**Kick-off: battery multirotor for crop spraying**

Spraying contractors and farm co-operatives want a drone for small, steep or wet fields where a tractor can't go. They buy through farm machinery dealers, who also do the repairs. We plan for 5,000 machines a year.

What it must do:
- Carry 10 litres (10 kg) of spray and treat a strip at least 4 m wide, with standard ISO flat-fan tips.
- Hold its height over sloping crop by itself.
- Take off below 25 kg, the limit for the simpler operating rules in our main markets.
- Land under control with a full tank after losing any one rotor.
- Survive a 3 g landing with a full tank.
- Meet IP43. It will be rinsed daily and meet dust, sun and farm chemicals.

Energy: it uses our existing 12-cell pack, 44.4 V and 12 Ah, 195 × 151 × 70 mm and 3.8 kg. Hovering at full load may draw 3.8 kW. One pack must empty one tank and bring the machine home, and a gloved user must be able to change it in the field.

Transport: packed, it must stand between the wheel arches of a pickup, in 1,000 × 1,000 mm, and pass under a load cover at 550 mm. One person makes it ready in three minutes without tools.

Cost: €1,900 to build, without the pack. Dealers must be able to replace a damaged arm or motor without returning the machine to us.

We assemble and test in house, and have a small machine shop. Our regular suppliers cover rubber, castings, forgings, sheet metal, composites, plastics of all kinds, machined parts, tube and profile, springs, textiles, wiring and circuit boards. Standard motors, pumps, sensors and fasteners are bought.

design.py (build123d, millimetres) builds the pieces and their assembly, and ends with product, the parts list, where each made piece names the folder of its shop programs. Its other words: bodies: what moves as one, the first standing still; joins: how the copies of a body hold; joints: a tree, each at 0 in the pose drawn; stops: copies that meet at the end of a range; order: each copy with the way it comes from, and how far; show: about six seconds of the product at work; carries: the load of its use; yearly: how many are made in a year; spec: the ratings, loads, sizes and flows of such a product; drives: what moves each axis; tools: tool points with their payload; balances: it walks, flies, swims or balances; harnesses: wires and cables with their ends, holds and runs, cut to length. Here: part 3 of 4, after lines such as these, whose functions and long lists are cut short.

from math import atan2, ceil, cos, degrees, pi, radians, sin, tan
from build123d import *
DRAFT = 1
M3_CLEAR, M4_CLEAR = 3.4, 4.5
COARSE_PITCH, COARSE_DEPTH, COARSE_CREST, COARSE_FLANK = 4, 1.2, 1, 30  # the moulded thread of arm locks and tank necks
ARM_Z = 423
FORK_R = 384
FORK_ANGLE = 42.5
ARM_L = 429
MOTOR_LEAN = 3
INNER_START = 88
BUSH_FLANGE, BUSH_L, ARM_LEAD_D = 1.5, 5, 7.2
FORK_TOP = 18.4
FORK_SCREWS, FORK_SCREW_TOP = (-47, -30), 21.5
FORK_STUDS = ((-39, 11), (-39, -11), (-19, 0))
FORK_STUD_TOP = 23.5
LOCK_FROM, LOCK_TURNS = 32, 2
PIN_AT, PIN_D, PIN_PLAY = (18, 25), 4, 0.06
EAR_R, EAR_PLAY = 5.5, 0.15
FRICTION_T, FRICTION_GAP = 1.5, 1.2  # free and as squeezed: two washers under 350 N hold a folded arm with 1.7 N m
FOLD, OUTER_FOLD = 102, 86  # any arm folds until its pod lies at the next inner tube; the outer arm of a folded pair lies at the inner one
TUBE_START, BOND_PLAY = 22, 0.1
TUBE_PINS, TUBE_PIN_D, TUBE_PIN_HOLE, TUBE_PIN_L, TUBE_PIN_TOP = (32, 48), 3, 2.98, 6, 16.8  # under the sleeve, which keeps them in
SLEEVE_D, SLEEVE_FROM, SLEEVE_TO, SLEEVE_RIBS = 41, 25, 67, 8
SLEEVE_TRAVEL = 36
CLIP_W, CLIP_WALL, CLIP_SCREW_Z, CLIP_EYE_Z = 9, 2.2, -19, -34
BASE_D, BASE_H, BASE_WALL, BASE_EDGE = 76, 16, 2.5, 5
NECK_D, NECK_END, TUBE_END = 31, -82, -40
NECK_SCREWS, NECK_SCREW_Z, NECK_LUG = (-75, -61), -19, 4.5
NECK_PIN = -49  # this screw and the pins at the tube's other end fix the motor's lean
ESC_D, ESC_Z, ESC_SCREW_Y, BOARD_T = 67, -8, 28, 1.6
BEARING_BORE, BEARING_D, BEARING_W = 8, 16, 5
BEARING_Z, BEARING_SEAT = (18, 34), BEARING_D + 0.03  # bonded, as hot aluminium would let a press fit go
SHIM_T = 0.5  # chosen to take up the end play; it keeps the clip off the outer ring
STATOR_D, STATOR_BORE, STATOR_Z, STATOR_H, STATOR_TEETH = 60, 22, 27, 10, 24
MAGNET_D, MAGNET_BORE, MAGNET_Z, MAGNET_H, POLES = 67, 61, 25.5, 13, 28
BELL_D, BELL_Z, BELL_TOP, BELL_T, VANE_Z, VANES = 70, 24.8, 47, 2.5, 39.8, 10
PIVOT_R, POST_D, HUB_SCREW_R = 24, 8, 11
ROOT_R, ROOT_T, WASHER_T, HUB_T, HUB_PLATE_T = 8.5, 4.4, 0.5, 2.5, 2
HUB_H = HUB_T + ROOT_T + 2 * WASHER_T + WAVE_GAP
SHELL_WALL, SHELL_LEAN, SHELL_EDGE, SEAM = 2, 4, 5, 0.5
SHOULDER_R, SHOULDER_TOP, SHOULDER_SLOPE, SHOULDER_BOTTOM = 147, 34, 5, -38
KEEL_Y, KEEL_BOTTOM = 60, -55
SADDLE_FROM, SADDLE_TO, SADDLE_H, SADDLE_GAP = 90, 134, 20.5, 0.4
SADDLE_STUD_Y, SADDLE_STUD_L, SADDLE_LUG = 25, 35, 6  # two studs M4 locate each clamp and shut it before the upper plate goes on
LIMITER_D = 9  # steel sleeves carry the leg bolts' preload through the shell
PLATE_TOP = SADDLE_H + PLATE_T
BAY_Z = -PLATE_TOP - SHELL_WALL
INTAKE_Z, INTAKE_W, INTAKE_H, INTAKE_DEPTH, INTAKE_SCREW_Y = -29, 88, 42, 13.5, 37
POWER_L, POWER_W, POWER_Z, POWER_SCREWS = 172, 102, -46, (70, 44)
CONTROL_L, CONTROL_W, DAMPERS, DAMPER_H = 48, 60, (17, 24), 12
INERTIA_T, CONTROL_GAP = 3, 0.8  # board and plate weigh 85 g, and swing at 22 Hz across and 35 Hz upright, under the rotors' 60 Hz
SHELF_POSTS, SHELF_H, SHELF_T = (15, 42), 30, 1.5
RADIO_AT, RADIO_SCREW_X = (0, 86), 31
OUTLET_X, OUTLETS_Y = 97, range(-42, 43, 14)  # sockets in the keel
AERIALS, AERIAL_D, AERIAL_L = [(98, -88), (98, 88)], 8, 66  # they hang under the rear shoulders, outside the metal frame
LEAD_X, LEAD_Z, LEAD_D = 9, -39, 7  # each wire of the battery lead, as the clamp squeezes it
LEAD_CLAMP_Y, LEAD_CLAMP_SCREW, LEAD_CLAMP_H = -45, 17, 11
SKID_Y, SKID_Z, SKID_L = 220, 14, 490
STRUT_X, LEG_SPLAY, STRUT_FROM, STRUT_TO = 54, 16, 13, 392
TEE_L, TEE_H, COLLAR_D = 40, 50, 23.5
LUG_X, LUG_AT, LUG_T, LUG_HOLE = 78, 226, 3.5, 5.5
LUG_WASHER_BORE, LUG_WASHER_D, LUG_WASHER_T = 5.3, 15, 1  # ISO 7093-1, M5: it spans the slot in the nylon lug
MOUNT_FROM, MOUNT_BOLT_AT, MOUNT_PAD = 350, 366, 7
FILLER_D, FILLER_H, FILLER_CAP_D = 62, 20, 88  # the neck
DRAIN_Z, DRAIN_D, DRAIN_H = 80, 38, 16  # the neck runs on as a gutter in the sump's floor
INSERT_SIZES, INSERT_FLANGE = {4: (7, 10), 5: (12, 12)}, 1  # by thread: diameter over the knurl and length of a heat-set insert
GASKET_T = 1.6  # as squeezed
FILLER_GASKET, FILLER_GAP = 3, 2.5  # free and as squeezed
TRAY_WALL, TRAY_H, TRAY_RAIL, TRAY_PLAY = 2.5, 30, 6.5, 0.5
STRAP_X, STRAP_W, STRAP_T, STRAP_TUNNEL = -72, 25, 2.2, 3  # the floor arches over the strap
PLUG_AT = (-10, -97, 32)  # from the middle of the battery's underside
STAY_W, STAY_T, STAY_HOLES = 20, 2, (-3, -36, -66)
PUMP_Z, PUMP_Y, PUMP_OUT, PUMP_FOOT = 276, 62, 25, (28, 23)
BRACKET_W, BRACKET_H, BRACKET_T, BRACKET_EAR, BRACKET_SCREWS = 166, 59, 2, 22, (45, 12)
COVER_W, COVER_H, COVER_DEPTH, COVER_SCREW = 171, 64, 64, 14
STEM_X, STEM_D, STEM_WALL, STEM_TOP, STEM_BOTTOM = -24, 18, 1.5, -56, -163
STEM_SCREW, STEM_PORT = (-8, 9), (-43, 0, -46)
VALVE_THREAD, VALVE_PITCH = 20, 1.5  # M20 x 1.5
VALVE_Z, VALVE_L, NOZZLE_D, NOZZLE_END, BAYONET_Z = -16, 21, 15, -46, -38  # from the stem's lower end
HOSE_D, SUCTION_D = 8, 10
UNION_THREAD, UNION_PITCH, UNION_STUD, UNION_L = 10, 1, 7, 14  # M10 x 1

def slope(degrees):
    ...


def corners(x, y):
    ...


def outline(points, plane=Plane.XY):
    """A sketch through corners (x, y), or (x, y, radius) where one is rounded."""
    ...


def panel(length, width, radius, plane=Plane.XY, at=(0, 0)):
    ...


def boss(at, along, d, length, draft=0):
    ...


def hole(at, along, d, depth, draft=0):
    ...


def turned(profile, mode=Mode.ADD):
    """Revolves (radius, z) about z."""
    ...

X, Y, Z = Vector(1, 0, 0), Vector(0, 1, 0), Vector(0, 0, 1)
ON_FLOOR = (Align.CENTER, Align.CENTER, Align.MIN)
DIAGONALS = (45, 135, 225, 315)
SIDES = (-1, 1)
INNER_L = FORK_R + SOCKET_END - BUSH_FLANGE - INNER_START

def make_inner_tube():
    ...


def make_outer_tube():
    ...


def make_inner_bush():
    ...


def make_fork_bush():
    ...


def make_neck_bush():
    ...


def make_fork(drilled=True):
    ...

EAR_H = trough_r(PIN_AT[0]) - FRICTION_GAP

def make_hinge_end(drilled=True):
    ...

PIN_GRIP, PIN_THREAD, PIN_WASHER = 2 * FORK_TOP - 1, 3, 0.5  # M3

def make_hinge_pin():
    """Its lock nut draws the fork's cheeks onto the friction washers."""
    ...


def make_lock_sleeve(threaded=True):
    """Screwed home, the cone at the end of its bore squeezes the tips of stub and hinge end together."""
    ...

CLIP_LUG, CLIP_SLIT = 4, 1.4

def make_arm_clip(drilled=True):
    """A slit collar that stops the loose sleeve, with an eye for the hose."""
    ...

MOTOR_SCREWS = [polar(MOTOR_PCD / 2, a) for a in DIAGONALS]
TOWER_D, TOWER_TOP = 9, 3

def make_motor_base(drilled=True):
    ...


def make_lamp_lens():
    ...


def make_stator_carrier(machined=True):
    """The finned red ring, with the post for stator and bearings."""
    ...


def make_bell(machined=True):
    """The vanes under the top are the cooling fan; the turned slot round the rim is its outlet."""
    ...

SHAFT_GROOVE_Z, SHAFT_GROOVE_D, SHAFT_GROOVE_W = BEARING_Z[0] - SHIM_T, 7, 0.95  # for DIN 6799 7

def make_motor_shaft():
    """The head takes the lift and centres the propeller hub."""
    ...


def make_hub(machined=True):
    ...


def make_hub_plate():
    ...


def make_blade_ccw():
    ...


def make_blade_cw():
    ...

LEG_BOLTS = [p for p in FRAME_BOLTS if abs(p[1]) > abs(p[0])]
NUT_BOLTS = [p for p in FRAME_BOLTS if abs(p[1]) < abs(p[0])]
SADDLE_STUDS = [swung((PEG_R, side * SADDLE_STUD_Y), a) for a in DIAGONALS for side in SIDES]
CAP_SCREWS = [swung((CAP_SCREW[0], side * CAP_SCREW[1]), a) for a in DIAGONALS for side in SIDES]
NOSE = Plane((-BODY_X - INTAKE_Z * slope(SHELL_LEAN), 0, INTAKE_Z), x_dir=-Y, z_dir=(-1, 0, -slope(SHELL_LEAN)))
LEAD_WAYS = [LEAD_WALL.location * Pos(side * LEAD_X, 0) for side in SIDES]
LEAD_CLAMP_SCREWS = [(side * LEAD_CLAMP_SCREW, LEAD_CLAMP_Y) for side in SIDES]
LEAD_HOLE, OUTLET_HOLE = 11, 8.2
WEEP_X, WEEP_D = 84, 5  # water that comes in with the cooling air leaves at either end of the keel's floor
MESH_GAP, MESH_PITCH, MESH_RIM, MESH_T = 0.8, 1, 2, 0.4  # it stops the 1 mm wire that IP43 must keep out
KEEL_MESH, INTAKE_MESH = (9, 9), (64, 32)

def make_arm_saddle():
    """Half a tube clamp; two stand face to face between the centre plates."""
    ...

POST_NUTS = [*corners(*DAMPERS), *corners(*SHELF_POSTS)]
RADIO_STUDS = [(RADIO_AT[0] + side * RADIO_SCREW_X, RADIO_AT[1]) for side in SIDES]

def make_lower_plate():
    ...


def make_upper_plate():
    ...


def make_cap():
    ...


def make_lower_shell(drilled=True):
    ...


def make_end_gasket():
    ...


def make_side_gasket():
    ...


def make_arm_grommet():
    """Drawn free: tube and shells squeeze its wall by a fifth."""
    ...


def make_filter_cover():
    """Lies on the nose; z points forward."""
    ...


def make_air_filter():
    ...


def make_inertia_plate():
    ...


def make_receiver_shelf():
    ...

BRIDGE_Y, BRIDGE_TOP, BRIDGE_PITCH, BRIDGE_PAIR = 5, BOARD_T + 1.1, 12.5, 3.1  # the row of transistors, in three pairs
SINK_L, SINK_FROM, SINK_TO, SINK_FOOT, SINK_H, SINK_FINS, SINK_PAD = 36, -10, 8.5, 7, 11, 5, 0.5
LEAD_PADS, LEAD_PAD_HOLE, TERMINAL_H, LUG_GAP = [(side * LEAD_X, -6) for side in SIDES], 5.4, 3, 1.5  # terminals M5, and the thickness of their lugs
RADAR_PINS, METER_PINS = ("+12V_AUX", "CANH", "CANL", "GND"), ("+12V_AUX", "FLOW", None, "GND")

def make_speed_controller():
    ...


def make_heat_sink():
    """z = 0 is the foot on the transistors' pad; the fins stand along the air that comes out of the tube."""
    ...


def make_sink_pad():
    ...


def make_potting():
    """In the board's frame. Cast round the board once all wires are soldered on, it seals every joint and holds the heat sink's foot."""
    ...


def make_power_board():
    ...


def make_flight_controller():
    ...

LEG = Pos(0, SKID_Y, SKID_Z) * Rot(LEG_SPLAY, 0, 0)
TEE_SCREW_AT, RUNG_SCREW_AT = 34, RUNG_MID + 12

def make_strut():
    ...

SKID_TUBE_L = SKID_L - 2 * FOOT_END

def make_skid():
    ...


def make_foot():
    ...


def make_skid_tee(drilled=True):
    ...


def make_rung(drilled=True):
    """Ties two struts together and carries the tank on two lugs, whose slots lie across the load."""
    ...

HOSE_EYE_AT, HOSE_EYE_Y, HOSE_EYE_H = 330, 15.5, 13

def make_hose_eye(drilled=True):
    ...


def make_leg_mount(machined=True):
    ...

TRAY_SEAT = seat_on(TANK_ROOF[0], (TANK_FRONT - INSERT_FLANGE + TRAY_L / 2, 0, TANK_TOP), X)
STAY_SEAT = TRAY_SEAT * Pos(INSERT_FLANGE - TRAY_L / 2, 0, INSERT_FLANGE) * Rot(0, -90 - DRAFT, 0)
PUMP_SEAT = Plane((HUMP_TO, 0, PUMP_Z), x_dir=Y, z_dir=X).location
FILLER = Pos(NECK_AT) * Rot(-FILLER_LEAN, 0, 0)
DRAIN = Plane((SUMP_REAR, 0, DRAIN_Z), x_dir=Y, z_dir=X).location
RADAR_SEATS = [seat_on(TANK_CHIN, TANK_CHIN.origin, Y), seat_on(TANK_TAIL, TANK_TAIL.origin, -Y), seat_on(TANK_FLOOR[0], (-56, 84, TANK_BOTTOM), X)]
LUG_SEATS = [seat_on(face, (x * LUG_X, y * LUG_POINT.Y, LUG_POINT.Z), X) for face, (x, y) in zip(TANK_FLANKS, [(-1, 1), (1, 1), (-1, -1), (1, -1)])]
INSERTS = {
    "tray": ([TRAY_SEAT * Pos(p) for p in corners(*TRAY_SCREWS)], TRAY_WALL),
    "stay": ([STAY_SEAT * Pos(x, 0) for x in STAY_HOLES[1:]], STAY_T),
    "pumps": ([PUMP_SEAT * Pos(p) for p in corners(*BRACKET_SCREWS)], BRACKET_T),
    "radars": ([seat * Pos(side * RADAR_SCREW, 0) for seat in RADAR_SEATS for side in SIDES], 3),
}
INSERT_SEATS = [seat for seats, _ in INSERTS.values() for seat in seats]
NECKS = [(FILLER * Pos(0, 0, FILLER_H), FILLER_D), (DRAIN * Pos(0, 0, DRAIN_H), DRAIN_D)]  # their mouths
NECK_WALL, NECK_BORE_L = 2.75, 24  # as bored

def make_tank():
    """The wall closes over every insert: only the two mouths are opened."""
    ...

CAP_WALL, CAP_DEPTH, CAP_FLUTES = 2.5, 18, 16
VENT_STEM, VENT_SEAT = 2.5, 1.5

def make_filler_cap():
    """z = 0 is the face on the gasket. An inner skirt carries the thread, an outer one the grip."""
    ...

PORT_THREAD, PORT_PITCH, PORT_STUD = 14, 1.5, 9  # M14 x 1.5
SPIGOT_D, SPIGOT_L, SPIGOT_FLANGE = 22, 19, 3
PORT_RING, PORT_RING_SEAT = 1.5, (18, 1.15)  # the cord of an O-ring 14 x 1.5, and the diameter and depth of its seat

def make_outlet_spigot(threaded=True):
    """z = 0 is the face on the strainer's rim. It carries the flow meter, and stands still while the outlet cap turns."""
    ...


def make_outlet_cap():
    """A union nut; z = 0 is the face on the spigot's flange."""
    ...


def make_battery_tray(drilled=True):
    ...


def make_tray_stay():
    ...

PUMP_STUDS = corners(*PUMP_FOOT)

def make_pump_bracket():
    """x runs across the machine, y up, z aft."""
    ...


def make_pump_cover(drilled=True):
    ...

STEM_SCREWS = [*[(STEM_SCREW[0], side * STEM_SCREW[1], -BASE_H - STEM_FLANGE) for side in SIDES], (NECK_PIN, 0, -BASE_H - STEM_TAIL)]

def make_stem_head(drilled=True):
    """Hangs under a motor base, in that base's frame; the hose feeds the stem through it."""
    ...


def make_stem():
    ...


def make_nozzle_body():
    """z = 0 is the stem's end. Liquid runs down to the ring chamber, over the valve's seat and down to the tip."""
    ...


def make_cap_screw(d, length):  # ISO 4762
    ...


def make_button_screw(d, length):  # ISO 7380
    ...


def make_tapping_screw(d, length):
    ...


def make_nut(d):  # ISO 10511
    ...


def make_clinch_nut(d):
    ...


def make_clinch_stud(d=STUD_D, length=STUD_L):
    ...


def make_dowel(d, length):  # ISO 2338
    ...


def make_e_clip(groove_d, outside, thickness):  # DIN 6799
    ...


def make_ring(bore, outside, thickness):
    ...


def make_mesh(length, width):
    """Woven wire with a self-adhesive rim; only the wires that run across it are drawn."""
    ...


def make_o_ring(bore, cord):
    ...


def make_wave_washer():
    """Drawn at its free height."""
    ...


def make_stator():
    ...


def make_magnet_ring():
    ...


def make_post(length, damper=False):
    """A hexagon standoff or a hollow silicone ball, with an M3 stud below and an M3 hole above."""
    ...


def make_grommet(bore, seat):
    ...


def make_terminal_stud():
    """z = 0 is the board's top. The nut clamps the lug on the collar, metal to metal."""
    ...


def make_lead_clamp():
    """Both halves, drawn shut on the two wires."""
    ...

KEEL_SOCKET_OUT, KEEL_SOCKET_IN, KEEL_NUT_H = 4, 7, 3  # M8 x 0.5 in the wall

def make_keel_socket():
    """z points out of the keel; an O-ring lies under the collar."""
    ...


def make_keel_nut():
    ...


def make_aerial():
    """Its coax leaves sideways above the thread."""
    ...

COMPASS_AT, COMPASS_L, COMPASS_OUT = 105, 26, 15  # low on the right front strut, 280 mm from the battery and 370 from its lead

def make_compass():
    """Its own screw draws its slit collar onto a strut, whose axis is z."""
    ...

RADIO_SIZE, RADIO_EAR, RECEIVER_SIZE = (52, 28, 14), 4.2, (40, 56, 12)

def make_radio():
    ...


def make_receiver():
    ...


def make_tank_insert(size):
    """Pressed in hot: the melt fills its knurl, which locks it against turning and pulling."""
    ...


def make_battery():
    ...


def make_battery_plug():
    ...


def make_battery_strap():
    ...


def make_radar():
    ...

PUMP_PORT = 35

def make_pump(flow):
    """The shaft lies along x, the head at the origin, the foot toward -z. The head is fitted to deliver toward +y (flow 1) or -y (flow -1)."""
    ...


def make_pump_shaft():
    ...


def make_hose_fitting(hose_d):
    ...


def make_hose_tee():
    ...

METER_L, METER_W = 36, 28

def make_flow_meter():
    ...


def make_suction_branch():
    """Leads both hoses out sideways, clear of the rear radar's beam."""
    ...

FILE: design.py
def make_strainer():
    """A mesh thimble with a rubber rim, which is the outlet's gasket."""
    r, rim = DRAIN_D / 2 - NECK_WALL, DRAIN_D / 2
    with BuildPart() as part:
        turned([(0, -40), (r - 2, -40), (r + 0.2, -4), (r + 0.3, 0), (rim, 0), (rim, 2), (r - 1, 2), (r - 1, 0), (r - 3, -39), (0, -39)])
        for angle in (0, 60, 120):  # the mesh is drawn as slots
            with Locations(Pos(0, 0, -25) * Rot(0, 0, angle)):
                Box(4 * r, 4, 22, mode=Mode.SUBTRACT)
    return part.part


def make_vent_valve():
    """In the filler cap's frame. It lets air in and no liquid out; its rim is drawn free, 0.2 into the seat."""
    r, top = VENT_STEM / 2, VENT_SEAT + CAP_WALL
    with BuildPart() as part:
        turned([(0, 0.2), (2, 0.3), (5, 1), (5, VENT_SEAT + 0.2), (4.4, VENT_SEAT + 0.2), (2, 1.1), (2, VENT_SEAT), (r, VENT_SEAT), (r, top), (r + 0.6, top), (0.8, top + 1.5), (0, top + 1.5)])
    return part.part


def make_check_valve():
    """The diaphragm stands off its seat, as it does under the pump's pressure."""
    with BuildPart() as part:
        turned([(0, 12), (8, 12, 2), (9, 4), (12.5, 3, 1), (12.5, -8), (VALVE_THREAD / 2, -8), (VALVE_THREAD / 2, 0), (0, 0)])
        with PolarLocations(12.2, 8):
            boss((0, 0, -8), Z, 3.4, 9.5)
    return part.part


TIP_FLANGE, TIP_GASKET = 2, 2


def make_nozzle_cap():
    """z = 0 is the nozzle body's end."""
    floor, lug = -GASKET_T - TIP_FLANGE, BAYONET_Z - NOZZLE_END
    with BuildPart() as part:
        turned([(0, floor - 2.5), (11, floor - 2.5, 2), (12, lug + 5), (0, lug + 5)])
        extrude(panel(38, 13, 4, Plane.YZ, (0, -0.5 + floor / 2 + 3)), 1.6, both=True)  # finger wings
        hole((0, 0, floor), Z, NOZZLE_D + 0.2, 24)
        hole((0, 0, floor), -Z, 11.2, 3)
        with Locations((0, 0, lug - 2)):  # the lugs go in along x, and turn to y
            Box(NOZZLE_D + 5.4, 4.4, 10, align=ON_FLOOR, mode=Mode.SUBTRACT)
        for angle in (0, 180):
            track = outline([(5, lug - 2), (10.3, lug - 2), (10.3, lug + 1.9), (5, lug + 1.9)], Plane.XZ)
            revolve(Rot(0, 0, angle) * track, Axis.Z, 105, mode=Mode.SUBTRACT)
    return part.part


def make_spray_tip():
    with BuildPart() as part:
        turned([(0, 0), (7.5, 0), (7.5, -TIP_FLANGE), (5.5, -TIP_FLANGE), (5.5, -10, 3), (0, -10)])
        hole((0, 0, 0), -Z, 5, 6.5)
        hole((0, 0, 0), -Z, 1, 10)
        extrude(outline([(0, -8), (-1, -10.5), (1, -10.5)], Plane.YZ), 6, both=True, mode=Mode.SUBTRACT)
    return part.part


# ---------------------------------------------------------------- where everything stands

def on(frames, *places):
    """Each of these places on each of those frames."""
    return [frame * place for frame in frames for place in places]


def spots(points, z):
    return [Pos(x, y, z) for x, y in points]


def aimed(at, way):
    return Plane(at, z_dir=way).location


FLIP = Rot(180, 0, 0)
UPRIGHT = Rot(0, -90, 0)  # stands a tube up
BODY = Pos(0, 0, ARM_Z)
QUARTERS = [BODY * Rot(0, 0, a) for a in DIAGONALS]
FORKS = on(QUARTERS, Pos(FORK_R, 0, 0))
HANDS = SIDES * 4  # for each arm: 1 where the rotor turns anticlockwise
BRANCHES = on(FORKS, *[Rot(0, 0, side * FORK_ANGLE) for side in SIDES])
HINGES = [branch * Rot(90 - 90 * hand, 0, 0) for branch, hand in zip(BRANCHES, HANDS)]
PINS = [branch * Pos(PIN_AT[0], hand * PIN_AT[1], FORK_TOP) for branch, hand in zip(BRANCHES, HANDS)]
CLIP_AT = SLEEVE_TO + SLEEVE_TRAVEL + CLIP_W / 2
CLIPS = [branch * Pos(CLIP_AT, 0, 0) * Rot(0, 0, 90 + 90 * hand) for branch, hand in zip(BRANCHES, HANDS)]
PODS = [branch * Pos(ARM_L, 0, 0) * Rot(hand * MOTOR_LEAN, 0, 0) for branch, hand in zip(BRANCHES, HANDS)]
INNER_BUSHES = on(QUARTERS, Pos(INNER_START, 0, 0))
AERIAL_SEATS = on([BODY], *spots(AERIALS, SHOULDER_BOTTOM))
CONTROLLERS = on(PODS, Pos(0, 0, ESC_Z))
NECK_BUSHES = on(PODS, Pos(TUBE_END - BUSH_FLANGE, 0, 0) * Rot(0, 180, 0))
ROTOR_ANGLE = 50
HUBS = [pod * Pos(0, 0, BELL_TOP) * Rot(0, 0, hand * ROTOR_ANGLE) for pod, hand in zip(PODS, HANDS)]
BELLS = on(HUBS, Pos(0, 0, -BELL_TOP))
ROOTS = on(HUBS, *[Rot(0, 0, a) * Pos(PIVOT_R, 0, HUB_T + WASHER_T + ROOT_T / 2) for a in (0, 180)])
SPRAY_ARMS, DRY_ARMS = (1, 2, 5, 6), (0, 3, 4, 7)
SPRAY_PODS = [PODS[k] for k in SPRAY_ARMS]
NOZZLES = on(SPRAY_PODS, Pos(STEM_X, 0, STEM_BOTTOM))
STEM_INLETS = on(SPRAY_PODS, aimed(STEM_PORT, -X))
LEGS = [LEG, Rot(0, 0, 180) * LEG]
STRUTS = on(LEGS, *[Pos(side * STRUT_X, 0, 0) for side in SIDES])
MOUNT_R = (COLLAR_D - 1) / 2 + (MOUNT_BOLT_AT + 2.8 - MOUNT_FROM) * slope(DRAFT)
TRAY = TRAY_SEAT * Pos(0, 0, INSERT_FLANGE)
BATTERY = TRAY * Pos(0, 0, TRAY_RAIL)
BRACKET = PUMP_SEAT * Pos(0, 0, INSERT_FLANGE)
PUMPS = on([BRACKET], *[Rot(0, 0, a) * Pos(PUMP_Y, 0, BRACKET_T + PUMP_OUT) for a in (180, 0)])
TEE_SKEW = 25
TEES = [Pos(pump.position + Z * PUMP_PORT) * Rot(0, 0, 90 - TEE_SKEW) for pump in PUMPS]
INLETS = [Pos(pump.position - Z * PUMP_PORT) * FLIP for pump in PUMPS]
RADARS = on(RADAR_SEATS, Pos(0, 0, INSERT_FLANGE))
OUTLET = DRAIN * Pos(0, 0, DRAIN_H + GASKET_T)
METER = OUTLET * Pos(0, 0, SPIGOT_L) * Rot(0, 0, 90)
SUCTION = OUTLET * Pos(0, 0, SPIGOT_L + METER_L)
KEEL_SOCKETS = [BODY * Pos(OUTLET_X, y, KEEL_BOTTOM) * FLIP for y in OUTLETS_Y]
PUMP_OUTLETS, SENSOR_OUTLETS = (2, 3), {0: RADAR_PINS, 1: METER_PINS, 4: RADAR_PINS, 5: RADAR_PINS, 6: RADAR_PINS}
COMPASS = STRUTS[0] * Pos(0, 0, COMPASS_AT)
INERTIA_Z = DAMPER_H - SADDLE_H
CONTROL_Z = INERTIA_Z + INERTIA_T + CONTROL_GAP
SHELF_Z = SHELF_H - SADDLE_H
RADIO, RECEIVER = BODY * Pos(*RADIO_AT, -SADDLE_H), BODY * Pos(0, 0, SHELF_Z + SHELF_T)

if __name__ == "__main__":
    def copies(piece, frames, *places):
        return [piece.moved(place) for place in (on(frames, *places) if places else frames)]

    m3_nut, m3x6, m3x14, m4x55 = make_nut(3), make_button_screw(3, 6), make_cap_screw(3, 14), make_cap_screw(4, 55)
    short_29, long_29, short_22 = make_tapping_screw(2.9, 6.5), make_tapping_screw(2.9, 9.5), make_tapping_screw(2.2, 6.5)
    assembly = Compound(children=[
        BODY * Pos(0, 0, -PLATE_TOP) * make_lower_plate(),  # Lower plate-1
        BODY * Pos(0, 0, SADDLE_H) * make_upper_plate(),  # Upper plate-1
        *copies(make_clinch_nut(3), on([BODY], *spots(POST_NUTS, -PLATE_TOP)), FLIP),  # Post nut
        *copies(make_clinch_nut(2.5), on([BODY], *spots(CAP_SCREWS, SADDLE_H)), FLIP),  # Cap nut
        *copies(make_clinch_stud(), [BODY], *spots(RADIO_STUDS, -PLATE_TOP)),  # Radio stud
        *copies(make_clinch_stud(4, SADDLE_STUD_L), [BODY], *spots(SADDLE_STUDS, -PLATE_TOP)),  # Saddle stud
        *copies(make_arm_saddle(), QUARTERS, Pos(), FLIP),  # Arm saddle
        *copies(make_nut(4), [BODY], *spots(SADDLE_STUDS, SADDLE_LUG)),  # Saddle nut
        *copies(m4x55, [BODY], *spots(NUT_BOLTS, PLATE_TOP)),  # Frame bolt
        *copies(make_nut(4), on([BODY], *spots(NUT_BOLTS, -PLATE_TOP)), FLIP),  # Frame nut
        *copies(m4x55, [BODY], *spots(LEG_BOLTS, PLATE_TOP)),  # Leg bolt
        BODY * make_lower_shell(),  # Lower shell-1
        *copies(make_mesh(*KEEL_MESH), [BODY], *spots([(-WEEP_X, 0), (WEEP_X, 0)], KEEL_BOTTOM + SHELL_WALL)),  # Keel mesh
        *copies(make_ring(M4_CLEAR, LIMITER_D, SHELL_WALL), [BODY], *spots(LEG_BOLTS, BAY_Z)),  # Shell sleeve
        BODY * make_cap(),  # Cap-1
        *copies(make_cap_screw(2.5, 6), [BODY], *spots(CAP_SCREWS, PLATE_TOP + SHELL_WALL)),  # Cap screw
        *copies(make_end_gasket(), [BODY * Pos(0, 0, -SEAM)], Pos(), Rot(0, 0, 180)),  # End gasket
        *copies(make_side_gasket(), [BODY * Pos(0, 0, -SEAM)], Pos(), Rot(0, 0, 180)),  # Side gasket
        *copies(make_arm_grommet(), QUARTERS, aimed((SHOULDER_R, 0, 0), X)),  # Arm grommet
        BODY * NOSE.location * make_filter_cover(),  # Filter cover-1
        BODY * NOSE.location * make_mesh(*INTAKE_MESH),  # Intake mesh-1
        BODY * NOSE.location * Pos(0, 0, MESH_T) * make_air_filter(),  # Air filter-1
        *copies(short_22, [BODY * NOSE.location], *[Pos(side * INTAKE_SCREW_Y, 0, SHELL_WALL) for side in SIDES]),  # Filter screw
        BODY * Pos(0, 0, POWER_Z) * make_power_board(),  # Power board-1
        *copies(make_tapping_screw(2.9, 8), [BODY], *spots(corners(*POWER_SCREWS), POWER_Z + BOARD_T)),  # Power board screw
        *copies(make_terminal_stud(), [BODY], *spots(LEAD_PADS, POWER_Z + BOARD_T)),  # Terminal stud
        *copies(make_nut(5), [BODY], *spots(LEAD_PADS, POWER_Z + BOARD_T + TERMINAL_H + LUG_GAP)),  # Terminal nut
        BODY * Pos(0, LEAD_CLAMP_Y, POWER_Z + BOARD_T) * make_lead_clamp(),  # Lead clamp-1
        *copies(make_tapping_screw(2.9, 19), [BODY], *spots(LEAD_CLAMP_SCREWS, POWER_Z + BOARD_T + LEAD_CLAMP_H)),  # Lead clamp screw
        *copies(make_keel_socket(), [KEEL_SOCKETS[k] for k in PUMP_OUTLETS]),  # Pump socket

        *copies(make_keel_socket(), [KEEL_SOCKETS[k] for k in SENSOR_OUTLETS]),  # Sensor socket
        *copies(make_keel_nut(), KEEL_SOCKETS, Pos(0, 0, -SHELL_WALL) * FLIP),  # Socket nut
        *copies(make_aerial(), AERIAL_SEATS),  # Aerial
        *copies(make_keel_nut(), AERIAL_SEATS, Pos(0, 0, SHELL_WALL)),  # Aerial nut
        *copies(make_grommet(LEAD_D + 0.5, LEAD_HOLE), [BODY], *LEAD_WAYS),  # Lead grommet
        *copies(make_post(DAMPER_H, True), [BODY], *spots(corners(*DAMPERS), -SADDLE_H)),  # Damper
        BODY * Pos(0, 0, INERTIA_Z) * make_inertia_plate(),  # Inertia plate-1
        *copies(make_ring(3.2, 7, CONTROL_GAP), [BODY], *spots(corners(*DAMPERS), INERTIA_Z + INERTIA_T)),  # Controller washer
        BODY * Pos(0, 0, CONTROL_Z) * make_flight_controller(),  # Flight controller-1
        *copies(make_button_screw(3, 8), [BODY], *spots(corners(*DAMPERS), CONTROL_Z + BOARD_T)),  # Controller screw
        *copies(make_post(SHELF_H), [BODY], *spots(corners(*SHELF_POSTS), -SADDLE_H)),  # Standoff
        BODY * Pos(0, 0, SHELF_Z) * make_receiver_shelf(),  # Receiver shelf-1
        *copies(m3x6, [BODY], *spots(corners(*SHELF_POSTS), SHELF_Z + SHELF_T)),  # Shelf screw
        RECEIVER * make_receiver(),  # Satellite receiver-1
        RADIO * make_radio(),  # Radio-1
        *copies(m3_nut, [BODY], *spots(RADIO_STUDS, RADIO_EAR - SADDLE_H)),  # Radio nut
        *copies(make_inner_tube(), QUARTERS, Pos(INNER_START, 0, 0)),  # Inner tube
        *copies(make_inner_bush(), INNER_BUSHES),  # Inner bush
        *copies(make_fork_bush(), QUARTERS, Pos(INNER_START + INNER_L, 0, 0) * Rot(0, 0, 180)),  # Fork bush
        *copies(make_fork(), FORKS),  # Fork
        *copies(make_button_screw(3, 5), FORKS, *[Pos(x, 0, FORK_SCREW_TOP) for x in FORK_SCREWS]),  # Fork screw
        *copies(make_tapping_screw(2.2, 4.5), FORKS, *spots(FORK_STUDS, FORK_STUD_TOP)),  # Accessory screw
        *copies(make_hinge_end(), HINGES),  # Hinge end
        *copies(make_hinge_pin(), PINS),  # Hinge pin
        *copies(make_ring(3.2, 7, PIN_WASHER), PINS, Pos(0, 0, -2 * FORK_TOP) * FLIP),  # Pin washer
        *copies(m3_nut, PINS, Pos(0, 0, -2 * FORK_TOP - PIN_WASHER) * FLIP),  # Pin nut
        *copies(make_ring(PIN_D + 0.2, 2 * EAR_R, FRICTION_T), HINGES, *[aimed((*PIN_AT, side * EAR_H), Z * side) for side in SIDES]),  # Friction washer
        *copies(make_dowel(TUBE_PIN_D, TUBE_PIN_L), HINGES, *[aimed((x, TUBE_PIN_TOP, 0), -Y) for x in TUBE_PINS]),  # Tube pin
        *copies(make_lock_sleeve(), HINGES),  # Lock sleeve
        *copies(make_outer_tube(), PODS, Pos(TUBE_START - ARM_L, 0, 0)),  # Outer tube
        *copies(make_neck_bush(), NECK_BUSHES),  # Neck bush
        *copies(make_arm_clip(), CLIPS),  # Arm clip
        *copies(m3x14, CLIPS, aimed((0, CLIP_LUG, CLIP_SCREW_Z), Y)),  # Clip screw
        *copies(m3_nut, CLIPS, Pos(0, -CLIP_LUG, CLIP_SCREW_Z) * Rot(90, 0, 0)),  # Clip nut
        *copies(make_motor_base(), PODS),  # Motor base
        *copies(m3x14, PODS, *[aimed((x, NECK_LUG, NECK_SCREW_Z), Y) for x in NECK_SCREWS]),  # Neck screw
        *copies(m3_nut, PODS, *[Pos(x, -NECK_LUG, NECK_SCREW_Z) * Rot(90, 0, 0) for x in NECK_SCREWS]),  # Neck nut
        *copies(short_29, [PODS[k] for k in DRY_ARMS], Pos(NECK_PIN, 0, -BASE_H) * FLIP),  # Pod screw
        *copies(make_lamp_lens(), PODS),  # Lamp lens
        *copies(make_speed_controller(), CONTROLLERS),  # Speed controller
        *copies(make_sink_pad(), CONTROLLERS),  # Sink pad
        *copies(make_heat_sink(), CONTROLLERS, Pos(0, 0, BRIDGE_TOP + SINK_PAD)),  # Heat sink
        *copies(make_potting(), CONTROLLERS),  # Potting
        *copies(short_22, PODS, *[Pos(0, side * ESC_SCREW_Y, ESC_Z + BOARD_T) for side in SIDES]),  # Board screw
        *copies(make_stator_carrier(), PODS),  # Stator carrier
        *copies(make_cap_screw(3, 10), on(PODS, *spots(MOTOR_SCREWS, BASE_H - TOWER_TOP)), FLIP),  # Motor screw
        *copies(make_ring(10.8, BEARING_D, BEARING_W), PODS, *[Pos(0, 0, z) for z in BEARING_Z]),  # Bearing outer ring
        *copies(make_ring(BEARING_BORE, 10.6, BEARING_W), PODS, *[Pos(0, 0, z) for z in BEARING_Z]),  # Bearing inner ring
        *copies(make_stator(), PODS, Pos(0, 0, STATOR_Z)),  # Stator
        *copies(make_magnet_ring(), BELLS, Pos(0, 0, MAGNET_Z)),  # Magnet ring
        *copies(make_bell(), BELLS),  # Bell
        *copies(make_motor_shaft(), BELLS),  # Motor shaft
        *copies(make_ring(BEARING_BORE + 0.1, 10, SHIM_T), BELLS, Pos(0, 0, SHAFT_GROOVE_Z)),  # Shaft shim
        *copies(make_e_clip(SHAFT_GROOVE_D, 14, 0.9), BELLS, Pos(0, 0, SHAFT_GROOVE_Z - SHAFT_GROOVE_W)),  # Shaft clip
        *copies(make_hub(), HUBS),  # Hub
        *copies(make_hub_plate(), HUBS, Pos(0, 0, HUB_H)),  # Hub plate
        *copies(make_button_screw(3, 16), HUBS, *[Pos(side * HUB_SCREW_R, 0, HUB_H + HUB_PLATE_T) for side in SIDES]),  # Hub screw
        *copies(make_button_screw(3, 8), HUBS, *[Pos(side * PIVOT_R, 0, HUB_H + HUB_PLATE_T) for side in SIDES]),  # Pivot screw
        *copies(make_ring(POST_D + 0.2, 16, WASHER_T), ROOTS, Pos(0, 0, -ROOT_T / 2 - WASHER_T), Pos(0, 0, ROOT_T / 2)),  # Blade washer
        *copies(make_wave_washer(), ROOTS, Pos(0, 0, ROOT_T / 2 + WASHER_T)),  # Wave washer
        *copies(make_blade_cw(), [root for k, root in enumerate(ROOTS) if HANDS[k // 2] < 0]),  # Blade CW
        *copies(make_blade_ccw(), [root for k, root in enumerate(ROOTS) if HANDS[k // 2] > 0]),  # Blade CCW
        *copies(make_leg_mount(), LEGS),  # Leg mount
        *copies(make_strut(), STRUTS, Pos(0, 0, STRUT_FROM) * UPRIGHT),  # Strut
        *copies(make_cap_screw(3, 30), STRUTS, aimed((0, MOUNT_R, MOUNT_BOLT_AT), Y)),  # Strut bolt
        *copies(m3_nut, STRUTS, Pos(0, -MOUNT_R, MOUNT_BOLT_AT) * Rot(90, 0, 0)),  # Strut nut
        *copies(make_rung(), LEGS),  # Rung
        *copies(make_hose_eye(), STRUTS, Pos(0, 0, HOSE_EYE_AT)),  # Hose eye
        COMPASS * make_compass(),  # Compass-1
        *copies(make_skid_tee(), STRUTS),  # Skid tee
        *copies(short_29, STRUTS, *[aimed((0, COLLAR_D / 2 + 0.02, at), Y) for at in (TEE_SCREW_AT, RUNG_SCREW_AT)]),  # Collar screw
        *copies(make_skid(), LEGS, Pos(-SKID_TUBE_L / 2, 0, 0)),  # Skid
        *copies(make_foot(), LEGS, *[aimed((side * SKID_L / 2, 0, 0), X * -side) for side in SIDES]),  # Foot
        Location() * make_tank(),  # Tank-1
        *copies(make_tank_insert(5), LUG_SEATS),  # Lug insert
        *copies(make_ring(LUG_WASHER_BORE, LUG_WASHER_D, LUG_WASHER_T), LUG_SEATS, Pos(0, 0, INSERT_FLANGE + LUG_T)),  # Lug washer
        *copies(make_button_screw(5, 12), LUG_SEATS, Pos(0, 0, INSERT_FLANGE + LUG_T + LUG_WASHER_T)),  # Lug screw
        *copies(make_tank_insert(4), INSERT_SEATS),  # Tank insert
        *copies(make_button_screw(4, 10), [seat * Pos(0, 0, INSERT_FLANGE + t) for seats, t in INSERTS.values() for seat in seats]),  # Tank screw
        FILLER * Pos(0, 0, FILLER_H + FILLER_GAP) * make_filler_cap(),  # Filler cap-1
        FILLER * Pos(0, 0, FILLER_H + FILLER_GAP - FILLER_GASKET) * make_ring(FILLER_D - 8, FILLER_D + 3, FILLER_GASKET),  # Filler gasket-1
        FILLER * Pos(0, 0, FILLER_H + FILLER_GAP) * make_vent_valve(),  # Vent valve-1
        DRAIN * Pos(0, 0, DRAIN_H) * make_strainer(),  # Strainer-1
        OUTLET * make_outlet_spigot(),  # Outlet spigot-1
        OUTLET * Pos(0, 0, SPIGOT_FLANGE) * make_outlet_cap(),  # Outlet cap-1
        METER * Pos(0, 0, -PORT_RING_SEAT[1] / 2) * make_o_ring(PORT_THREAD, PORT_RING),  # Meter O-ring-1
        METER * make_flow_meter(),  # Flow meter-1
        SUCTION * make_suction_branch(),  # Suction branch-1
        TRAY * make_battery_tray(),  # Battery tray-1
        STAY_SEAT * Pos(0, 0, INSERT_FLANGE) * make_tray_stay(),  # Tray stay-1
        STAY_SEAT * Pos(STAY_HOLES[0], 0, INSERT_FLANGE + STAY_T) * short_22,  # Stay screw-1
        BATTERY * make_battery(),  # Battery-1
        TRAY * Pos(STRAP_X, 0, 0) * make_battery_strap(),  # Battery strap-1
        BATTERY * Pos(PLUG_AT) * make_battery_plug(),  # Battery plug-1
        *copies(make_radar(), RADARS),  # Radar
        BRACKET * make_pump_bracket(),  # Pump bracket-1
        PUMPS[0] * make_pump(-1),  # Left pump-1
        PUMPS[1] * make_pump(1),  # Right pump-1
        PUMPS[0] * make_pump_shaft(),  # Left pump shaft-1
        PUMPS[1] * make_pump_shaft(),  # Right pump shaft-1
        *copies(make_clinch_stud(), [BRACKET], *spots(PUMP_STUDS, 0)),  # Pump stud
        *copies(m3_nut, [BRACKET], *spots(PUMP_STUDS, BRACKET_T + 3.5)),  # Pump nut
        *copies(make_clinch_nut(3), [BRACKET], *[aimed((side * (BRACKET_W / 2 - BRACKET_T), 0, COVER_SCREW), X * -side) for side in SIDES]),  # Cover nut
        *copies(make_hose_fitting(SUCTION_D), INLETS),  # Inlet fitting
        *copies(make_hose_tee(), TEES),  # Hose tee
        BRACKET * make_pump_cover(),  # Pump cover-1
        *copies(m3x6, [BRACKET], *[aimed((side * (COVER_W / 2 - 0.2), 0, COVER_SCREW), X * side) for side in SIDES]),  # Cover screw
        *copies(make_stem_head(), SPRAY_PODS),  # Stem head
        *copies(long_29, SPRAY_PODS, *[Pos(at) * FLIP for at in STEM_SCREWS]),  # Stem screw
        *copies(make_hose_fitting(HOSE_D), STEM_INLETS),  # Stem fitting
        *copies(make_stem(), NOZZLES, UPRIGHT),  # Stem
        *copies(make_nozzle_body(), NOZZLES),  # Nozzle body
        *copies(make_check_valve(), NOZZLES, aimed((-VALVE_L, 0, VALVE_Z), -X)),  # Check valve
        *copies(make_ring(8.6, NOZZLE_D, TIP_GASKET), NOZZLES, Pos(0, 0, NOZZLE_END - GASKET_T)),  # Tip gasket
        *copies(make_spray_tip(), NOZZLES, Pos(0, 0, NOZZLE_END - GASKET_T)),  # Spray tip
        *copies(make_nozzle_cap(), NOZZLES, Pos(0, 0, NOZZLE_END)),  # Nozzle cap
    ])


# ---------------------------------------------------------------- the product

def point(frame, *at):
    return [round(v, 3) for v in (frame * Pos(*at)).position]


def way(frame, *along):
    return [round(v, 6) for v in (frame * Pos(Vector(*along).normalized())).position - frame.position]


def nth(name, k, each=1):
    """The copies of a piece that belong to the k-th group."""
    return [f"{name}-{k * each + i + 1}" for i in range(each)]


def one(name, k=0):
    return f"{name}-{k + 1}"


def every(name, count):
    return nth(name, 0, count)


def thread(d, pitch, start, end, male=False, frame=Pos()):
    return {"male": male, "d": d, "pitch": pitch, "from": point(frame, *start), "to": point(frame, *end)}


def made(name, material, finish, **more):
    return {name: {"folder": name.lower().replace(" ", "_"), "material": material, "finish": finish, **more}}


def bought(what, *names, **more):
    return {name: {"bought": what, **more} for name in names}


NYLON, ALLOY, CAST, SHEET = "PA6-GF30", "aluminium 6061-T6", "aluminium A380", "aluminium 5052-H32"
BLACK, BLACK_METAL, WHITE, ORANGE, STAINLESS = "#202226 plastic", "#24262a paint", "#f4f4f6 plastic", "#f0602c plastic", "stainless steel"
ANODISED, HOSE, MILKY = "black anodised", "#e8e4d0 plastic", "#eeeef0 plastic"
UNION = {"material": "acetal (POM)", "finish": BLACK, "threads": [thread(UNION_THREAD, UNION_PITCH, (0, 0, 0), (0, 0, -UNION_STUD), True)]}
MOTOR = "frameless brushless outrunner motor 6010, 130 rpm/V, 50 V 770 W"
PUMP = "diaphragm pump with motor 12 V 20 W, 0.9 L/min at 3 bar"
PUMP_CASE = {"material": NYLON, "finish": "dark grey plastic", "grams": 195,
             "threads": [thread(UNION_THREAD, UNION_PITCH, (0, side * PUMP_PORT, 0), (0, side * (PUMP_PORT - 8), 0)) for side in SIDES]}
PUMP_SHAFT = {"material": "steel", "finish": "steel", "grams": 4.3}
PUMP_COPIES = [[f"{hand} pump-1", f"{hand} pump shaft-1"] for hand in ("Left", "Right")]
KEEL_SOCKET = {"material": "brass", "finish": "nickel", "grams": 4, "threads": [thread(8, 0.5, (0, 0, 0), (0, 0, -KEEL_SOCKET_IN), True)]}

PIECES = {
    **made("Lower plate", ALLOY, ANODISED),
    **made("Upper plate", ALLOY, ANODISED),
    **made("Arm saddle", CAST, "aluminium"),
    **made("Lower shell", "ASA", WHITE),
    **made("Cap", "ASA", WHITE),
    **made("End gasket", "foam", "#dcdce0 plastic"),
    **made("Side gasket", "foam", "#dcdce0 plastic"),
    **made("Arm grommet", "rubber EPDM", "black rubber"),
    **made("Filter cover", "ASA", BLACK),
    **made("Air filter", "foam", "dark grey plastic"),
    **made("Power board", "FR4", "green plastic"),
    **made("Flight controller", "FR4", "green plastic"),
    **made("Speed controller", "FR4", "green plastic"),
    **made("Receiver shelf", SHEET, "aluminium"),
    **made("Inertia plate", "steel DC01", "zinc steel"),
    **made("Heat sink", "aluminium 6063-T6", ANODISED),
    **made("Inner tube", ALLOY, ANODISED),
    **made("Outer tube", ALLOY, ANODISED),
    **made("Inner bush", "rubber EPDM", "black rubber"),
    **made("Fork bush", "rubber EPDM", "black rubber"),
    **made("Neck bush", "rubber EPDM", "black rubber"),
    **made("Fork", NYLON, BLACK),
    **made("Hinge end", NYLON, BLACK),
    **made("Hinge pin", "stainless steel 304", STAINLESS),
    **made("Lock sleeve", NYLON, BLACK),
    **made("Arm clip", "PA6", BLACK),
    **made("Motor base", NYLON, BLACK),
    **made("Lamp lens", "PC", "#c4c8cc plastic"),
    **made("Stator carrier", CAST, "#c8202c paint"),
    **made("Bell", CAST, BLACK_METAL),
    **made("Motor shaft", "stainless steel 304", STAINLESS),
    **made("Hub", CAST, BLACK_METAL),
    **made("Hub plate", ALLOY, ANODISED),
    **made("Blade CW", NYLON, "#3a3e46 plastic"),
    **made("Blade CCW", NYLON, "#3a3e46 plastic"),
    **made("Leg mount", CAST, BLACK_METAL),
    **made("Strut", ALLOY, ANODISED),
    **made("Rung", NYLON, BLACK),
    **made("Hose eye", "PA6", BLACK),
    **made("Skid tee", NYLON, BLACK),
    **made("Skid", ALLOY, ANODISED),
    **made("Foot", "rubber EPDM", "black rubber"),
    **made("Tank", "HDPE", MILKY),
    **made("Filler cap", "PP", BLACK),
    **made("Outlet cap", "PP", BLACK),
    **made("Outlet spigot", NYLON, BLACK),
    **made("Battery tray", NYLON, BLACK),
    **made("Tray stay", SHEET, ANODISED),
    **made("Pump bracket", SHEET, ANODISED),
    **made("Pump cover", "ASA", BLACK),
    **made("Stem head", NYLON, BLACK),
    **made("Stem", "PA6", BLACK),
    **made("Nozzle body", NYLON, ORANGE),
    **bought("ISO4762 M4x55", "Frame bolt", finish=STAINLESS),
    **bought("ISO4762 M4x55 with locking patch", "Leg bolt", finish=STAINLESS),
    **bought("ISO7380 M4x10 with locking patch", "Tank screw", finish=STAINLESS),
    **bought("ISO7380 M5x12 with locking patch", "Lug screw", finish=STAINLESS),
    **bought("ISO7380 M3x5 with locking patch", "Fork screw", finish=STAINLESS),
    **bought("ISO7380 M3x6 with locking patch", "Shelf screw", "Cover screw", finish=STAINLESS),
    **bought("ISO7380 M3x8 with locking patch", "Pivot screw", "Controller screw", finish="blackened steel"),
    **bought("ISO7380 M3x16 with locking patch", "Hub screw", finish=STAINLESS),
    **bought("ISO4762 M2.5x6 with locking patch", "Cap screw", finish=STAINLESS),
    **bought("ISO4762 M3x10 with locking patch", "Motor screw", finish=STAINLESS),
    **bought("ISO4762 M3x14", "Clip screw", "Neck screw", finish=STAINLESS),
    **bought("ISO4762 M3x30", "Strut bolt", finish=STAINLESS),
    **bought("ISO10511 M3", "Strut nut", "Clip nut", "Neck nut", "Radio nut", "Pump nut", "Pin nut", finish=STAINLESS),
    **bought("ISO10511 M4", "Frame nut", "Saddle nut", finish=STAINLESS),
    **bought("ISO7040 M5", "Terminal nut", finish=STAINLESS),
    **bought("ISO7089 M3", "Pin washer", finish=STAINLESS),
    **bought("large washer 5.3 x 15 x 1, ISO 7093-1", "Lug washer", material="stainless steel 304", finish=STAINLESS, grams=1.2),
    **bought("ISO2338 3x6", "Tube pin", finish=STAINLESS),
    **bought("STUD M4x35", "Saddle stud", finish=STAINLESS),
    **bought("CLINCH M2.5", "Cap nut", finish=STAINLESS),
    **bought("CLINCH M3", "Post nut", "Cover nut", finish=STAINLESS),
    **bought("STUD M3x12", "Radio stud", "Pump stud", finish=STAINLESS),
    **bought("TAPPING 2.2x4.5", "Accessory screw", finish=STAINLESS),
    **bought("TAPPING 2.2x6.5", "Board screw", "Filter screw", "Stay screw", finish=STAINLESS),
    **bought("TAPPING 2.9x6.5", "Collar screw", "Pod screw", finish=STAINLESS),  # in the tubes' walls they work as cross pins
    **bought("TAPPING 2.9x8", "Power board screw", finish=STAINLESS),
    **bought("TAPPING 2.9x9.5", "Stem screw", finish=STAINLESS),
    **bought("TAPPING 2.9x19", "Lead clamp screw", finish=STAINLESS),
    **bought("three-wave spring washer 8.4 x 15 x 0.15, 1 high when free, 80 N/mm", "Wave washer", material="spring steel", finish=STAINLESS, grams=0.15, flexible=True),
    **bought("bearing shim 8 x 10 x 0.5", "Shaft shim", material="stainless steel 304", finish=STAINLESS, grams=0.1),
    **bought("compression limiter 4.5 x 9 x 2", "Shell sleeve", material="stainless steel 304", finish=STAINLESS, grams=0.8),
    **bought("woven wire mesh 9 x 9, 0.8 openings, 0.2 wire, self-adhesive rim", "Keel mesh", material="stainless steel 304", finish=STAINLESS, grams=0.1),
    **bought("woven wire mesh 64 x 32, 0.8 openings, 0.2 wire, self-adhesive rim", "Intake mesh", material="stainless steel 304", finish=STAINLESS, grams=1.2),
    **bought("nylon spacer 3.2 x 7 x 0.8", "Controller washer", material="PA6", finish=MILKY, grams=0.03),
    **bought("rubber friction washer 4.2 x 11 x 1.5, 80 Shore A, self-adhesive", "Friction washer", material="rubber EPDM", finish="black rubber", grams=0.15),
    **bought("ORING 14x1.5", "Meter O-ring", material="rubber FKM", finish="black rubber"),
    **bought("DIN6799 7", "Shaft clip", finish=STAINLESS),
    **bought("BEARING 688", "Bearing outer ring", "Bearing inner ring"),
    **bought(MOTOR, "Stator", material="copper", finish="copper", grams=135),  # laminations and varnished windings
    **bought(MOTOR, "Magnet ring", material="steel", finish="steel", grams=52),  # a steel ring with its magnets
    **bought("PTFE washer 8.2 x 16 x 0.5", "Blade washer", material="PTFE", finish="dark grey plastic", grams=0.2),
    **bought("hollow silicone damping ball 12 x 12, 30 Shore A, 1 N/mm along and 0.4 across, M3 male and female", "Damper", material="silicone", finish="black rubber", grams=1.5,
             threads=[thread(3, 0.5, (0, 0, 0), (0, 0, -6), True), thread(3, 0.5, (0, 0, DAMPER_H), (0, 0, DAMPER_H - 3))]),
    **bought("hexagon standoff M3 x 30, male and female", "Standoff", material="aluminium", finish="aluminium", grams=1.8,
             threads=[thread(3, 0.5, (0, 0, 0), (0, 0, -6), True), thread(3, 0.5, (0, 0, SHELF_H), (0, 0, SHELF_H - 6))]),
    **bought("M8 panel socket 3 ways 5 A IP67 with O-ring and leads", "Pump socket", **KEEL_SOCKET),
    **bought("M8 panel socket 4 ways IP67 with O-ring and leads", "Sensor socket", **KEEL_SOCKET),
    **bought("solder-in power terminal M5, 160 A", "Terminal stud", material="brass", finish="nickel", grams=4.5, threads=[thread(5, 0.8, (0, 0, TERMINAL_H), (0, 0, TERMINAL_H + 9.5), True)]),
    **bought("panel nut M8 x 0.5", "Socket nut", "Aerial nut", material="brass", finish="nickel", grams=0.9, threads=[thread(8, 0.5, (0, 0, 0), (0, 0, KEEL_NUT_H))]),
    **bought("cable grommet 7.5 x 11 for 2 mm walls", "Lead grommet", material="rubber EPDM", finish="black rubber", grams=0.5),
    **bought("two-screw twin cable clamp 2 x 7 mm", "Lead clamp", material="PA6", finish=BLACK, grams=3.3),
    **bought("clear polyurethane potting resin, 60 Shore A", "Potting", material="rubber", finish="clear", grams=15),
    **bought("insulating thermal pad 36 x 7 x 0.5, 3 W/m K, self-adhesive", "Sink pad", material="silicone", finish="dark grey plastic", grams=0.3),
    **bought("satellite receiver module 5 V 0.5 W, CAN", "Satellite receiver", material="ABS", finish="dark grey plastic", grams=35),
    **bought("compass module 12 V 0.2 W, CAN, IP67, with a clamp for 18 mm tube", "Compass", material="PA6", finish=BLACK, grams=9),
    **bought("radio link module 2.4 GHz 5 V 2 W with two U.FL sockets", "Radio", material="ABS", finish="dark grey plastic", grams=30),
    **bought("bulkhead dipole aerial 2.4 GHz, M8 x 0.5, with O-ring and coax lead", "Aerial", material="ASA", finish=BLACK, grams=7, threads=[thread(8, 0.5, (0, 0, 0), (0, 0, KEEL_SOCKET_IN), True)]),
    **bought("terrain radar 24 GHz 12 V 2 W, CAN, IP67", "Radar", material="PC", finish="#3c3e46 plastic", grams=95),
    **bought("flanged knurled heat-set insert M4, 7 x 10", "Tank insert", material="brass", finish="nickel", grams=2.8, threads=[thread(4, 0.7, (0, 0, INSERT_FLANGE), (0, 0, -INSERT_SIZES[4][1]))]),
    **bought("flanged knurled heat-set insert M5, 12 x 12", "Lug insert", material="brass", finish="nickel", grams=11, threads=[thread(5, 0.8, (0, 0, INSERT_FLANGE), (0, 0, -INSERT_SIZES[5][1]))]),
    **bought("umbrella valve 10 mm for a 2.5 mm hole", "Vent valve", material="rubber FKM", finish="black rubber", grams=0.2),
    **bought("flat gasket 54 x 65 x 3", "Filler gasket", material="rubber EPDM", finish="black rubber", grams=2),
    **bought("nozzle seat gasket 8.6 x 15 x 2", "Tip gasket", material="rubber EPDM", finish="black rubber", grams=0.3),
    **bought("50-mesh thimble strainer with rubber rim", "Strainer", material="rubber EPDM", finish=STAINLESS, grams=6),  # only the rim is rubber, the mesh is stainless
    **bought("turbine flow meter 12 V 0.2 W, 0.3 to 3 L/min, M14 x 1.5", "Flow meter", material="acetal (POM)", finish=BLACK, grams=40,
             threads=[thread(PORT_THREAD, PORT_PITCH, (0, 0, 0), (0, 0, -PORT_STUD), True), thread(PORT_THREAD, PORT_PITCH, (0, 0, METER_L), (0, 0, METER_L - 9))]),
    **bought("swivel tee M14 x 1.5 with O-ring and two union nuts for hose 10 x 7", "Suction branch", material="acetal (POM)", finish=BLACK, grams=8, threads=[thread(PORT_THREAD, PORT_PITCH, (0, 0, 0), (0, 0, -8), True)]),
    **bought("straight fitting M10 x 1 with O-ring and union nut for hose 10 x 7", "Inlet fitting", grams=3, **UNION),
    **bought("straight fitting M10 x 1 with O-ring and union nut for hose 8 x 5", "Stem fitting", grams=2.7, **UNION),
    **bought("swivel tee M10 x 1 with O-ring and two union nuts for hose 8 x 5", "Hose tee", grams=5, **UNION),
    **bought(PUMP + ", left-hand head", "Left pump", **PUMP_CASE),
    **bought(PUMP + ", left-hand head", "Left pump shaft", **PUMP_SHAFT),
    **bought(PUMP + ", right-hand head", "Right pump", **PUMP_CASE),
    **bought(PUMP + ", right-hand head", "Right pump shaft", **PUMP_SHAFT),
    **bought("diaphragm check and bleed valve cap 0.7 bar, M20 x 1.5", "Check valve", material="PP", finish=BLACK, grams=7, threads=[thread(VALVE_THREAD, VALVE_PITCH, (0, 0, -8), (0, 0, 0))]),
    **bought("quarter-turn bayonet nozzle cap", "Nozzle cap", material="acetal (POM)", finish=ORANGE, grams=6),
    **bought("flat fan spray tip 110-01 (ISO 10625 orange)", "Spray tip", material="acetal (POM)", finish=ORANGE, grams=1.5),
    **bought("lithium-polymer battery pack 12S 44.4 V 12 Ah in a hard case, with protection board and thermistor", "Battery", material="PC", finish=BLACK, grams=3800),
    **bought("XT100 anti-spark plug 100 A with grip", "Battery plug", material="PA6", finish="#f0a028 plastic", grams=18),
    **bought("hook-and-loop cinch strap 25 mm", "Battery strap", material="fabric", finish="black fabric", grams=12),
}

ARMS = range(8)
BLADES = [one("Blade CCW" if HANDS[k] > 0 else "Blade CW", k // 2 * 2 + i) for k in ARMS for i in (0, 1)]
ARM_COPIES = {"Hinge end": 1, "Friction washer": 2, "Tube pin": 2, "Outer tube": 1, "Neck bush": 1, "Arm clip": 1, "Clip screw": 1, "Clip nut": 1, "Motor base": 1, "Neck screw": 2, "Neck nut": 2, "Lamp lens": 1,
              "Speed controller": 1, "Sink pad": 1, "Heat sink": 1, "Potting": 1, "Board screw": 2, "Stator carrier": 1, "Motor screw": 4, "Bearing outer ring": 2, "Stator": 1}
ROTOR_COPIES = {"Bell": 1, "Magnet ring": 1, "Motor shaft": 1, "Shaft shim": 1, "Shaft clip": 1, "Bearing inner ring": 2,
                "Hub": 1, "Hub plate": 1, "Hub screw": 2, "Pivot screw": 2, "Blade washer": 4, "Wave washer": 2}
STEM_COPIES = {"Stem head": 1, "Stem screw": 3, "Stem fitting": 1, "Stem": 1, "Nozzle body": 1, "Check valve": 1, "Tip gasket": 1, "Spray tip": 1, "Nozzle cap": 1}
UNLOCKED = SLEEVE_TRAVEL / COARSE_PITCH * 360
BLADE_FOLD = [-91, 108]


def group(counts, k):
    return [name for piece, each in counts.items() for name in nth(piece, k, each)]


BODIES = {"frame": ["Lower plate-1"], "filler cap": ["Filler cap-1", "Filler gasket-1", "Vent valve-1"], "outlet cap": ["Outlet cap-1"],
          "rear pump": PUMP_COPIES[0][1:], "front pump": PUMP_COPIES[1][1:]}
JOINTS = [{"name": name, "type": "screw", "on": "frame", "moves": f"{name} cap", "at": point(mouth, 0, 0), "axis": way(mouth, Z), "pitch": COARSE_PITCH,
           "range": [0, 360 * turns], "comes_out": True} for name, (mouth, _), turns in zip(("filler", "outlet"), NECKS, (4.5, 3))]
CLINCHED = {"Lower plate-1": every("Post nut", 8) + every("Radio stud", 2) + every("Saddle stud", 8), "Upper plate-1": every("Cap nut", 8),
            "Pump bracket-1": every("Pump stud", 4) + every("Cover nut", 2), "Lower shell-1": every("Shell sleeve", 8)}
TANK_INSERTS = every("Tank insert", len(INSERT_SEATS)) + every("Lug insert", 4)
JOINS = [
    ["Satellite receiver-1", "Receiver shelf-1", "glue"],  # double-sided foam tape
    ["Battery strap-1", "Battery tray-1", "tie"], ["Battery strap-1", "Battery-1", "tie"],  # cinched through its buckle and closed by hook and loop
    ["Battery plug-1", "Battery-1", "press"],  # held by its sprung contacts and pulled by hand
    ["Filler gasket-1", "Filler cap-1", "press"], ["Vent valve-1", "Filler cap-1", "snap"], ["Strainer-1", "Tank-1", "press"], ["Compass-1", "Strut-1", "clamp"],
    *[[name, "Lower shell-1", "glue"] for name in every("End gasket", 2) + every("Side gasket", 2) + every("Keel mesh", 2) + ["Intake mesh-1"]],
    *[[name, "Power board-1", "solder"] for name in every("Terminal stud", 2)],
    *[[name, "Tank-1", "press"] for name in TANK_INSERTS],
    *[[name, sheet, "press"] for sheet, names in CLINCHED.items() for name in names],
]
DRIVES, STOPS = [], []
for k, name in enumerate(("rear pump", "front pump")):
    JOINTS.append({"name": name, "type": "hinge", "on": "frame", "moves": name, "at": point(PUMPS[k], -30, 0, 0), "axis": way(PUMPS[k], X)})
    DRIVES.append({"joint": name, "by": PUMP_COPIES[k], "rated": 0.05, "peak": 0.12, "speed": 18000})
for k in range(4):
    JOINS += [[one("Fork", k), one("Inner tube", k), "glue"], [one("Skid tee", k), one("Skid", k // 2), "glue"], [one("Skid tee", k), one("Strut", k), "glue"],
              [one("Rung", k // 2), one("Strut", k), "glue"], [one("Foot", k), one("Skid", k // 2), "press"], [one("Stem", k), one("Stem head", k), "weld"],
              [one("Nozzle body", k), one("Stem", k), "weld"], [one("Hose eye", k), one("Strut", k), "glue"],
              *[[one(bush, k), one("Inner tube", k), "press"] for bush in ("Inner bush", "Fork bush")]]
    JOINS.append([one("Nozzle cap", k), one("Nozzle body", k), "snap"])  # a quarter-turn bayonet, held by its squeezed gasket

for k in ARMS:
    arm, sleeve, rotor, fold, lock = (f"{word} {k + 1}" for word in ("arm", "sleeve", "rotor", "fold", "lock"))
    BODIES |= {arm: group(ARM_COPIES, k) + (group(STEM_COPIES, SPRAY_ARMS.index(k)) if k in SPRAY_ARMS else nth("Pod screw", DRY_ARMS.index(k))),
               sleeve: nth("Lock sleeve", k), rotor: group(ROTOR_COPIES, k)}
    JOINTS += [
        {"name": fold, "type": "hinge", "on": "frame", "moves": arm, "at": point(HINGES[k], *PIN_AT), "axis": way(HINGES[k], Z), "range": [0, FOLD], "after": {lock: UNLOCKED},
         "holds_by": [one("Friction washer", 2 * k), one("Fork", k // 2)]},
        # the sleeve is on the stub's thread for the first 10 mm and then slides, until the clip stops it
        {"name": lock, "type": "screw", "on": arm, "moves": sleeve, "at": point(HINGES[k], LOCK_FROM, 0), "axis": way(HINGES[k], X), "pitch": COARSE_PITCH, "range": [0, UNLOCKED], "comes_out": True},
        {"name": rotor, "type": "hinge", "on": arm, "moves": rotor, "at": point(PODS[k], 0, 0, STATOR_Z), "axis": way(PODS[k], Z * HANDS[k])},
    ]
    for i, letter in enumerate("ab"):
        name, root = f"blade {k + 1}{letter}", 2 * k + i
        BODIES[name] = [BLADES[root]]
        JOINTS.append({"name": name, "type": "hinge", "on": rotor, "moves": name, "at": point(ROOTS[root], 0, 0), "axis": way(ROOTS[root], Z * HANDS[k]),
                       "range": BLADE_FOLD, "holds_by": [one("Blade washer", 2 * root + 1), BLADES[root]]})
    STOPS += [{"joint": fold, "at": angle, "between": [one("Hinge end", k), one("Fork", k // 2)]} for angle in (0, FOLD)]
    DRIVES.append({"joint": rotor, "by": [one("Stator", k), one("Magnet ring", k)], "rated": 1.0, "peak": 1.3, "speed": 28200})
    JOINS += [[one("Hinge end", k), one("Outer tube", k), "glue"], [one("Arm clip", k), one("Outer tube", k), "clamp"], [one("Motor base", k), one("Outer tube", k), "clamp"],
              [one("Lamp lens", k), one("Motor base", k), "glue"], [one("Stator", k), one("Stator carrier", k), "glue"], [one("Magnet ring", k), one("Bell", k), "glue"],
              [one("Motor shaft", k), one("Bell", k), "press"], *[[ring, one("Stator carrier", k), "glue"] for ring in nth("Bearing outer ring", k, 2)],
              *[[ring, one("Motor shaft", k), "press"] for ring in nth("Bearing inner ring", k, 2)], [one("Neck bush", k), one("Outer tube", k), "press"],
              *[[pin, one("Hinge end", k), "press"] for pin in nth("Tube pin", k, 2)], *[[washer, one("Hinge end", k), "glue"] for washer in nth("Friction washer", k, 2)],
              *[[one("Potting", k), one(name, k), "glue"] for name in ("Speed controller", "Heat sink")]]


def put(names, frame, along, travel, **more):
    return {"put": [names] if isinstance(names, str) else names, "from": way(frame, along), "travel": travel, **more}


def aside(name, first, *steps):
    return {"group": name, "steps": [{"put": [first]}, *steps]}


def tank_screws(what):
    """The screws for one kind of insert."""
    return [put(one("Tank screw", INSERT_SEATS.index(seat)), seat, Z, 14) for seat in INSERTS[what][0]]


def screwed_on(name, frame, along, travel):
    return put(name, frame, along, travel, lead=COARSE_PITCH, at=point(frame, 0, 0))
